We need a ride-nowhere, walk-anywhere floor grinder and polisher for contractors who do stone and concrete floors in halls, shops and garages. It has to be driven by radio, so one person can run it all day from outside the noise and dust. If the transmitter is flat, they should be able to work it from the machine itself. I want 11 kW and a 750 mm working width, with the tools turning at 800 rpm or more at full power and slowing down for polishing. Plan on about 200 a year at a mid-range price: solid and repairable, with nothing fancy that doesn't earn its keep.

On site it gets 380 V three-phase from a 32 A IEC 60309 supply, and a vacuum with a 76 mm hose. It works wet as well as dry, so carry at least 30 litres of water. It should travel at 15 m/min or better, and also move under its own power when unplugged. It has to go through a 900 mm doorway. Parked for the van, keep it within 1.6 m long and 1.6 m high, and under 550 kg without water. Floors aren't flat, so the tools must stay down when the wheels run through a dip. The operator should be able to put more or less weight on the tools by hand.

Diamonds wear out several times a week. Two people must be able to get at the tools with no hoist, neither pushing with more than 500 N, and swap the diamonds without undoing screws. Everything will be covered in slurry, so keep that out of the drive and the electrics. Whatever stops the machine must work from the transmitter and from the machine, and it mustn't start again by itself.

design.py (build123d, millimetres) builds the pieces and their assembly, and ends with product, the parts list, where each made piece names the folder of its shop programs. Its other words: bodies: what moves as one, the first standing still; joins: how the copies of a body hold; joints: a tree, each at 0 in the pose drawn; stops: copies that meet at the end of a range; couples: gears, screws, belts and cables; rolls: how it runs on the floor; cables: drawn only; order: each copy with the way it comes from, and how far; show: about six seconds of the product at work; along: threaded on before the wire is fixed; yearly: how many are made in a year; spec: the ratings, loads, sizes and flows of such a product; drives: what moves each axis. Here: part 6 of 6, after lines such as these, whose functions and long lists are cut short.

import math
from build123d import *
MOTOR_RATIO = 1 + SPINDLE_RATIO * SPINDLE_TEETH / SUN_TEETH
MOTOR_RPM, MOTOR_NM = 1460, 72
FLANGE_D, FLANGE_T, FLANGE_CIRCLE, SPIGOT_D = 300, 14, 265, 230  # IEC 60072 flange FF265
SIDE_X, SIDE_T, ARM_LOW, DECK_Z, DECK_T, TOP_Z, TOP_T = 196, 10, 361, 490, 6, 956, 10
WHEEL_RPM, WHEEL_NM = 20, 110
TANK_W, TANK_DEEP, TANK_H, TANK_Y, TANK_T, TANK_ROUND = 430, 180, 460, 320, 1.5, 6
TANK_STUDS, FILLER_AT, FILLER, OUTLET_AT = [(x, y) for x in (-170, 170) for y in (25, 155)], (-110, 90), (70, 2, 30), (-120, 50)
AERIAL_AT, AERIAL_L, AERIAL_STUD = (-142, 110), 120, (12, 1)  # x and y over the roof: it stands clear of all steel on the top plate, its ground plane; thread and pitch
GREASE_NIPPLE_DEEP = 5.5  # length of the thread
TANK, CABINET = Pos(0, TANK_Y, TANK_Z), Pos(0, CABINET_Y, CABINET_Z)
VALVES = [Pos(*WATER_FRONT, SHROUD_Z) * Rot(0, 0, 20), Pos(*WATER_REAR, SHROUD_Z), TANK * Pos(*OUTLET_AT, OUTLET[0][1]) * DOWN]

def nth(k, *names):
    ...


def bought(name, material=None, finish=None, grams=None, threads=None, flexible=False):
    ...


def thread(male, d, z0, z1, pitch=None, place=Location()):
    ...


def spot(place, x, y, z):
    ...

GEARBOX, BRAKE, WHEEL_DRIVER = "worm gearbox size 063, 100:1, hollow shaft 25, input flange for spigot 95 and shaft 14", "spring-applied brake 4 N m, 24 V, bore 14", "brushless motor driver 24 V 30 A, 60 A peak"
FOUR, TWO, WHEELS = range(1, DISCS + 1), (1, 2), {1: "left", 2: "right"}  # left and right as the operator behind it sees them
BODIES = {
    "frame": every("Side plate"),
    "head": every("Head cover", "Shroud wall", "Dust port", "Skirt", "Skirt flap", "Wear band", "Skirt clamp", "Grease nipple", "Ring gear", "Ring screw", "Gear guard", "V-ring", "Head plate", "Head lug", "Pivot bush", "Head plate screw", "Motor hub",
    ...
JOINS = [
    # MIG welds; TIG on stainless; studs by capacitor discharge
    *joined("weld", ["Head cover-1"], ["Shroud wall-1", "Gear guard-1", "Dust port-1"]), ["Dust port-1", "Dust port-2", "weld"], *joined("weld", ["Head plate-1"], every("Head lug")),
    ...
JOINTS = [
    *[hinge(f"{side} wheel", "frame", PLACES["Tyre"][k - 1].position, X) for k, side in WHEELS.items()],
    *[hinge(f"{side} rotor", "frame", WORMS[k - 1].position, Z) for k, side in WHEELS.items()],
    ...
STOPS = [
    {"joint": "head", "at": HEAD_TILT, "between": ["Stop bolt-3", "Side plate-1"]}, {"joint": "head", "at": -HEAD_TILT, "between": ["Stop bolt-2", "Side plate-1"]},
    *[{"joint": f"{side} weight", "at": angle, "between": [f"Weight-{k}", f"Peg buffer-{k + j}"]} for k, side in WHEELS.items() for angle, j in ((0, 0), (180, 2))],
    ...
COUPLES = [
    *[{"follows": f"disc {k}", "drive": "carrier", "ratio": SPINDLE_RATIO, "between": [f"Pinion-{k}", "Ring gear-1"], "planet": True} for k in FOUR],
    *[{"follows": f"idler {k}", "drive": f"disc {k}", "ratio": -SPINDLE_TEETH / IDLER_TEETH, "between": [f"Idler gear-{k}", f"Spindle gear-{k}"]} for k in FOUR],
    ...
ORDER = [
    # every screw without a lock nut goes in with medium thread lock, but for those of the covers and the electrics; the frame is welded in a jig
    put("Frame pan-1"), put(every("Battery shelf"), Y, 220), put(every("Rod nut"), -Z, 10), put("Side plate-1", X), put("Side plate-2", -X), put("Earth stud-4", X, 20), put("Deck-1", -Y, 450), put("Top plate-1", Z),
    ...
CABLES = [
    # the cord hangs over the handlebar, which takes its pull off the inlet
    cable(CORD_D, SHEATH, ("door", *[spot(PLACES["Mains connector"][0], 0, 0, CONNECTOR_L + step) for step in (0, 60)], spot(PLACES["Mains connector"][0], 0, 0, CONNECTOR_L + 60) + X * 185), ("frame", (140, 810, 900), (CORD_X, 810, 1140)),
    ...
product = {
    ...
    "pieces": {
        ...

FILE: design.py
        "Handle shim": bought("shim ring DIN 988 20 x 28 x 1", "spring steel", "bright steel", 2.4),
        "Rod nut": bought("hexagon weld nut DIN 929 M6", "mild steel S235", "black paint", 3, [thread(False, 6, 0, 5.2)]),
        "Battery fuse": bought("battery terminal clamp with fuse, 58 V 75 A, and cover", "PA6", "red plastic", 45),
        "Grease nipple": bought("grease nipple M6, DIN 71412 A, straight", "mild steel S235", "zinc steel", 3.1, [thread(True, 6, 0, -GREASE_NIPPLE_DEEP)]),
        "Skirt clamp": bought("worm-drive band clamp 12 x 0.7, cut for 810 mm", "stainless steel 304", "black paint", 185, flexible=True),
        "Aerial": bought("whip antenna 433 MHz, bulkhead M12", "ABS", "black plastic", 35, [thread(True, AERIAL_STUD[0], 0, -TOP_T, AERIAL_STUD[1])]),
        "Roof grommet": bought("rubber sealing grommet for a 10 mm hole, 10 x 3, 1.5 mm panel", "rubber", "black rubber", 0.6, flexible=True),
        "Inverter": bought("frequency inverter 11 kW, 380 V 25 A, 97 % efficient, for flange mounting, with IP55 heat sink and fan, EMC filter, safe torque off and isolated RS-485 port", "PC-ABS V0", "dark grey plastic", 5400),
        "Charger": bought("power supply and battery charger, 380 V to 24 V 20 A, with shunt input to limit the charging current, and mains-good contact", "aluminium", "aluminium", 1500),
        "Left driver": bought(WHEEL_DRIVER, "aluminium", "black paint", 550),
        "Right driver": bought(WHEEL_DRIVER, "aluminium", "black paint", 550),
        "Receiver": bought("radio receiver 433 MHz, 24 V, serial output, two stop contacts, and two link contacts that close while it hears no transmitter", "PA6", "orange plastic", 200),
        "Breaker": bought("circuit breaker 3-pole, 400 V 32 A", "PA6", "white plastic", 360),
        "Contactor": bought("contactor 3-pole, 400 V 32 A, coil 24 V, with holding and mirror contacts", "PA6", "grey plastic", 520),
        "Safety relay": bought("safety relay 24 V, two channels, monitored reset and feedback loop, 4 NO", "PA6", "yellow plastic", 190),
        "Battery contactor": bought("DC contactor 24 V 80 A with 63 A fuse and mirror contact", "PA6", "black plastic", 330),
        "Shunt": bought("battery shunt 100 A, 50 mV, on an insulating base", "PA6", "black plastic", 120),
        "Earth bar": bought("earth bar, five ways for 6 mm2, with locking screws", "brass", "brass", 80),
        "6205 inner ring": bought("ball bearing 6205-2RS, 25 x 52 x 15", "bearing steel 100Cr6", "steel", 40),
        "6205 outer ring": bought("ball bearing 6205-2RS, 25 x 52 x 15", "bearing steel 100Cr6", "steel", 90),
        "6020 inner ring": bought("ball bearing 6020-2RS C3, 100 x 150 x 24", "bearing steel 100Cr6", "steel", 400),
        "6020 outer ring": bought("ball bearing 6020-2RS C3, 100 x 150 x 24", "bearing steel 100Cr6", "steel", 850),
        "6208 inner ring": bought("ball bearing 6208, 40 x 80 x 18", "bearing steel 100Cr6", "steel", 105),
        "6208 outer ring": bought("ball bearing 6208, 40 x 80 x 18", "bearing steel 100Cr6", "steel", 265),
        "6208 sealed inner ring": bought("ball bearing 6208-2RS, 40 x 80 x 18", "bearing steel 100Cr6", "steel", 105),
        "6208 sealed outer ring": bought("ball bearing 6208-2RS, 40 x 80 x 18", "bearing steel 100Cr6", "steel", 270),
        "6206 inner ring": bought("ball bearing 6206-2RS C3, 30 x 62 x 16", "bearing steel 100Cr6", "steel", 55),
        "6206 outer ring": bought("ball bearing 6206-2RS C3, 30 x 62 x 16", "bearing steel 100Cr6", "steel", 145),
    },
    "bodies": BODIES, "joins": JOINS, "joints": JOINTS, "stops": STOPS, "couples": COUPLES, "order": ORDER, "cables": CABLES,
    "drives": [
        # the motor's torque and speed through the whole train; most of that work leaves by the four discs
        {"joint": "carrier", "by": ["Motor housing-1", "Motor shaft-1"], "rated": round(0.9 * MOTOR_NM * MOTOR_RATIO), "peak": round(1.35 * MOTOR_NM * MOTOR_RATIO), "speed": round(6 * MOTOR_RPM / MOTOR_RATIO), "brake": False},
        *[{"joint": f"{side} wheel", "by": nth(k, "Wheel motor stator", "Wheel motor rotor"), "rated": WHEEL_NM, "peak": 2 * WHEEL_NM, "speed": 6 * WHEEL_RPM, "brake": True} for k, side in WHEELS.items()]],
    "rolls": {"along": [0, -1, 0], "wheels": [[f"{side} wheel", f"Tyre-{k}"] for k, side in WHEELS.items()]},
    "show": [{"light": True, "seconds": 0.5}, {"move": {"carrier": 180, "roll": 400}, "seconds": 3, "steady": True}, {"move": {"carrier": 360, "roll": 0}, "seconds": 3, "steady": True}],
    "spec": {"grams": 472000,
             "volts": 380, "watts": 11000, "mates": [["Motor hub-1", f"PCD {FLANGE_CIRCLE}"], ["Tank outlet-1", "G1/4"]], "loads": [{"joint": "lever", "newtons": 900}],
             "flows": [{"of": "water", "bar": 0.05, "in": list(spot(TANK, *FILLER_AT, TANK_H - 20)), "out": list(spot(VALVES[2], 48, 0, 24)), "bore": 5},
                       *[{"of": "water", "bar": 0.1, "in": list(spot(valve, 48, 0, 24)), "out": list(spot(valve, 0, 0, -5)), "bore": 5} for valve in VALVES[:2]]]},
}
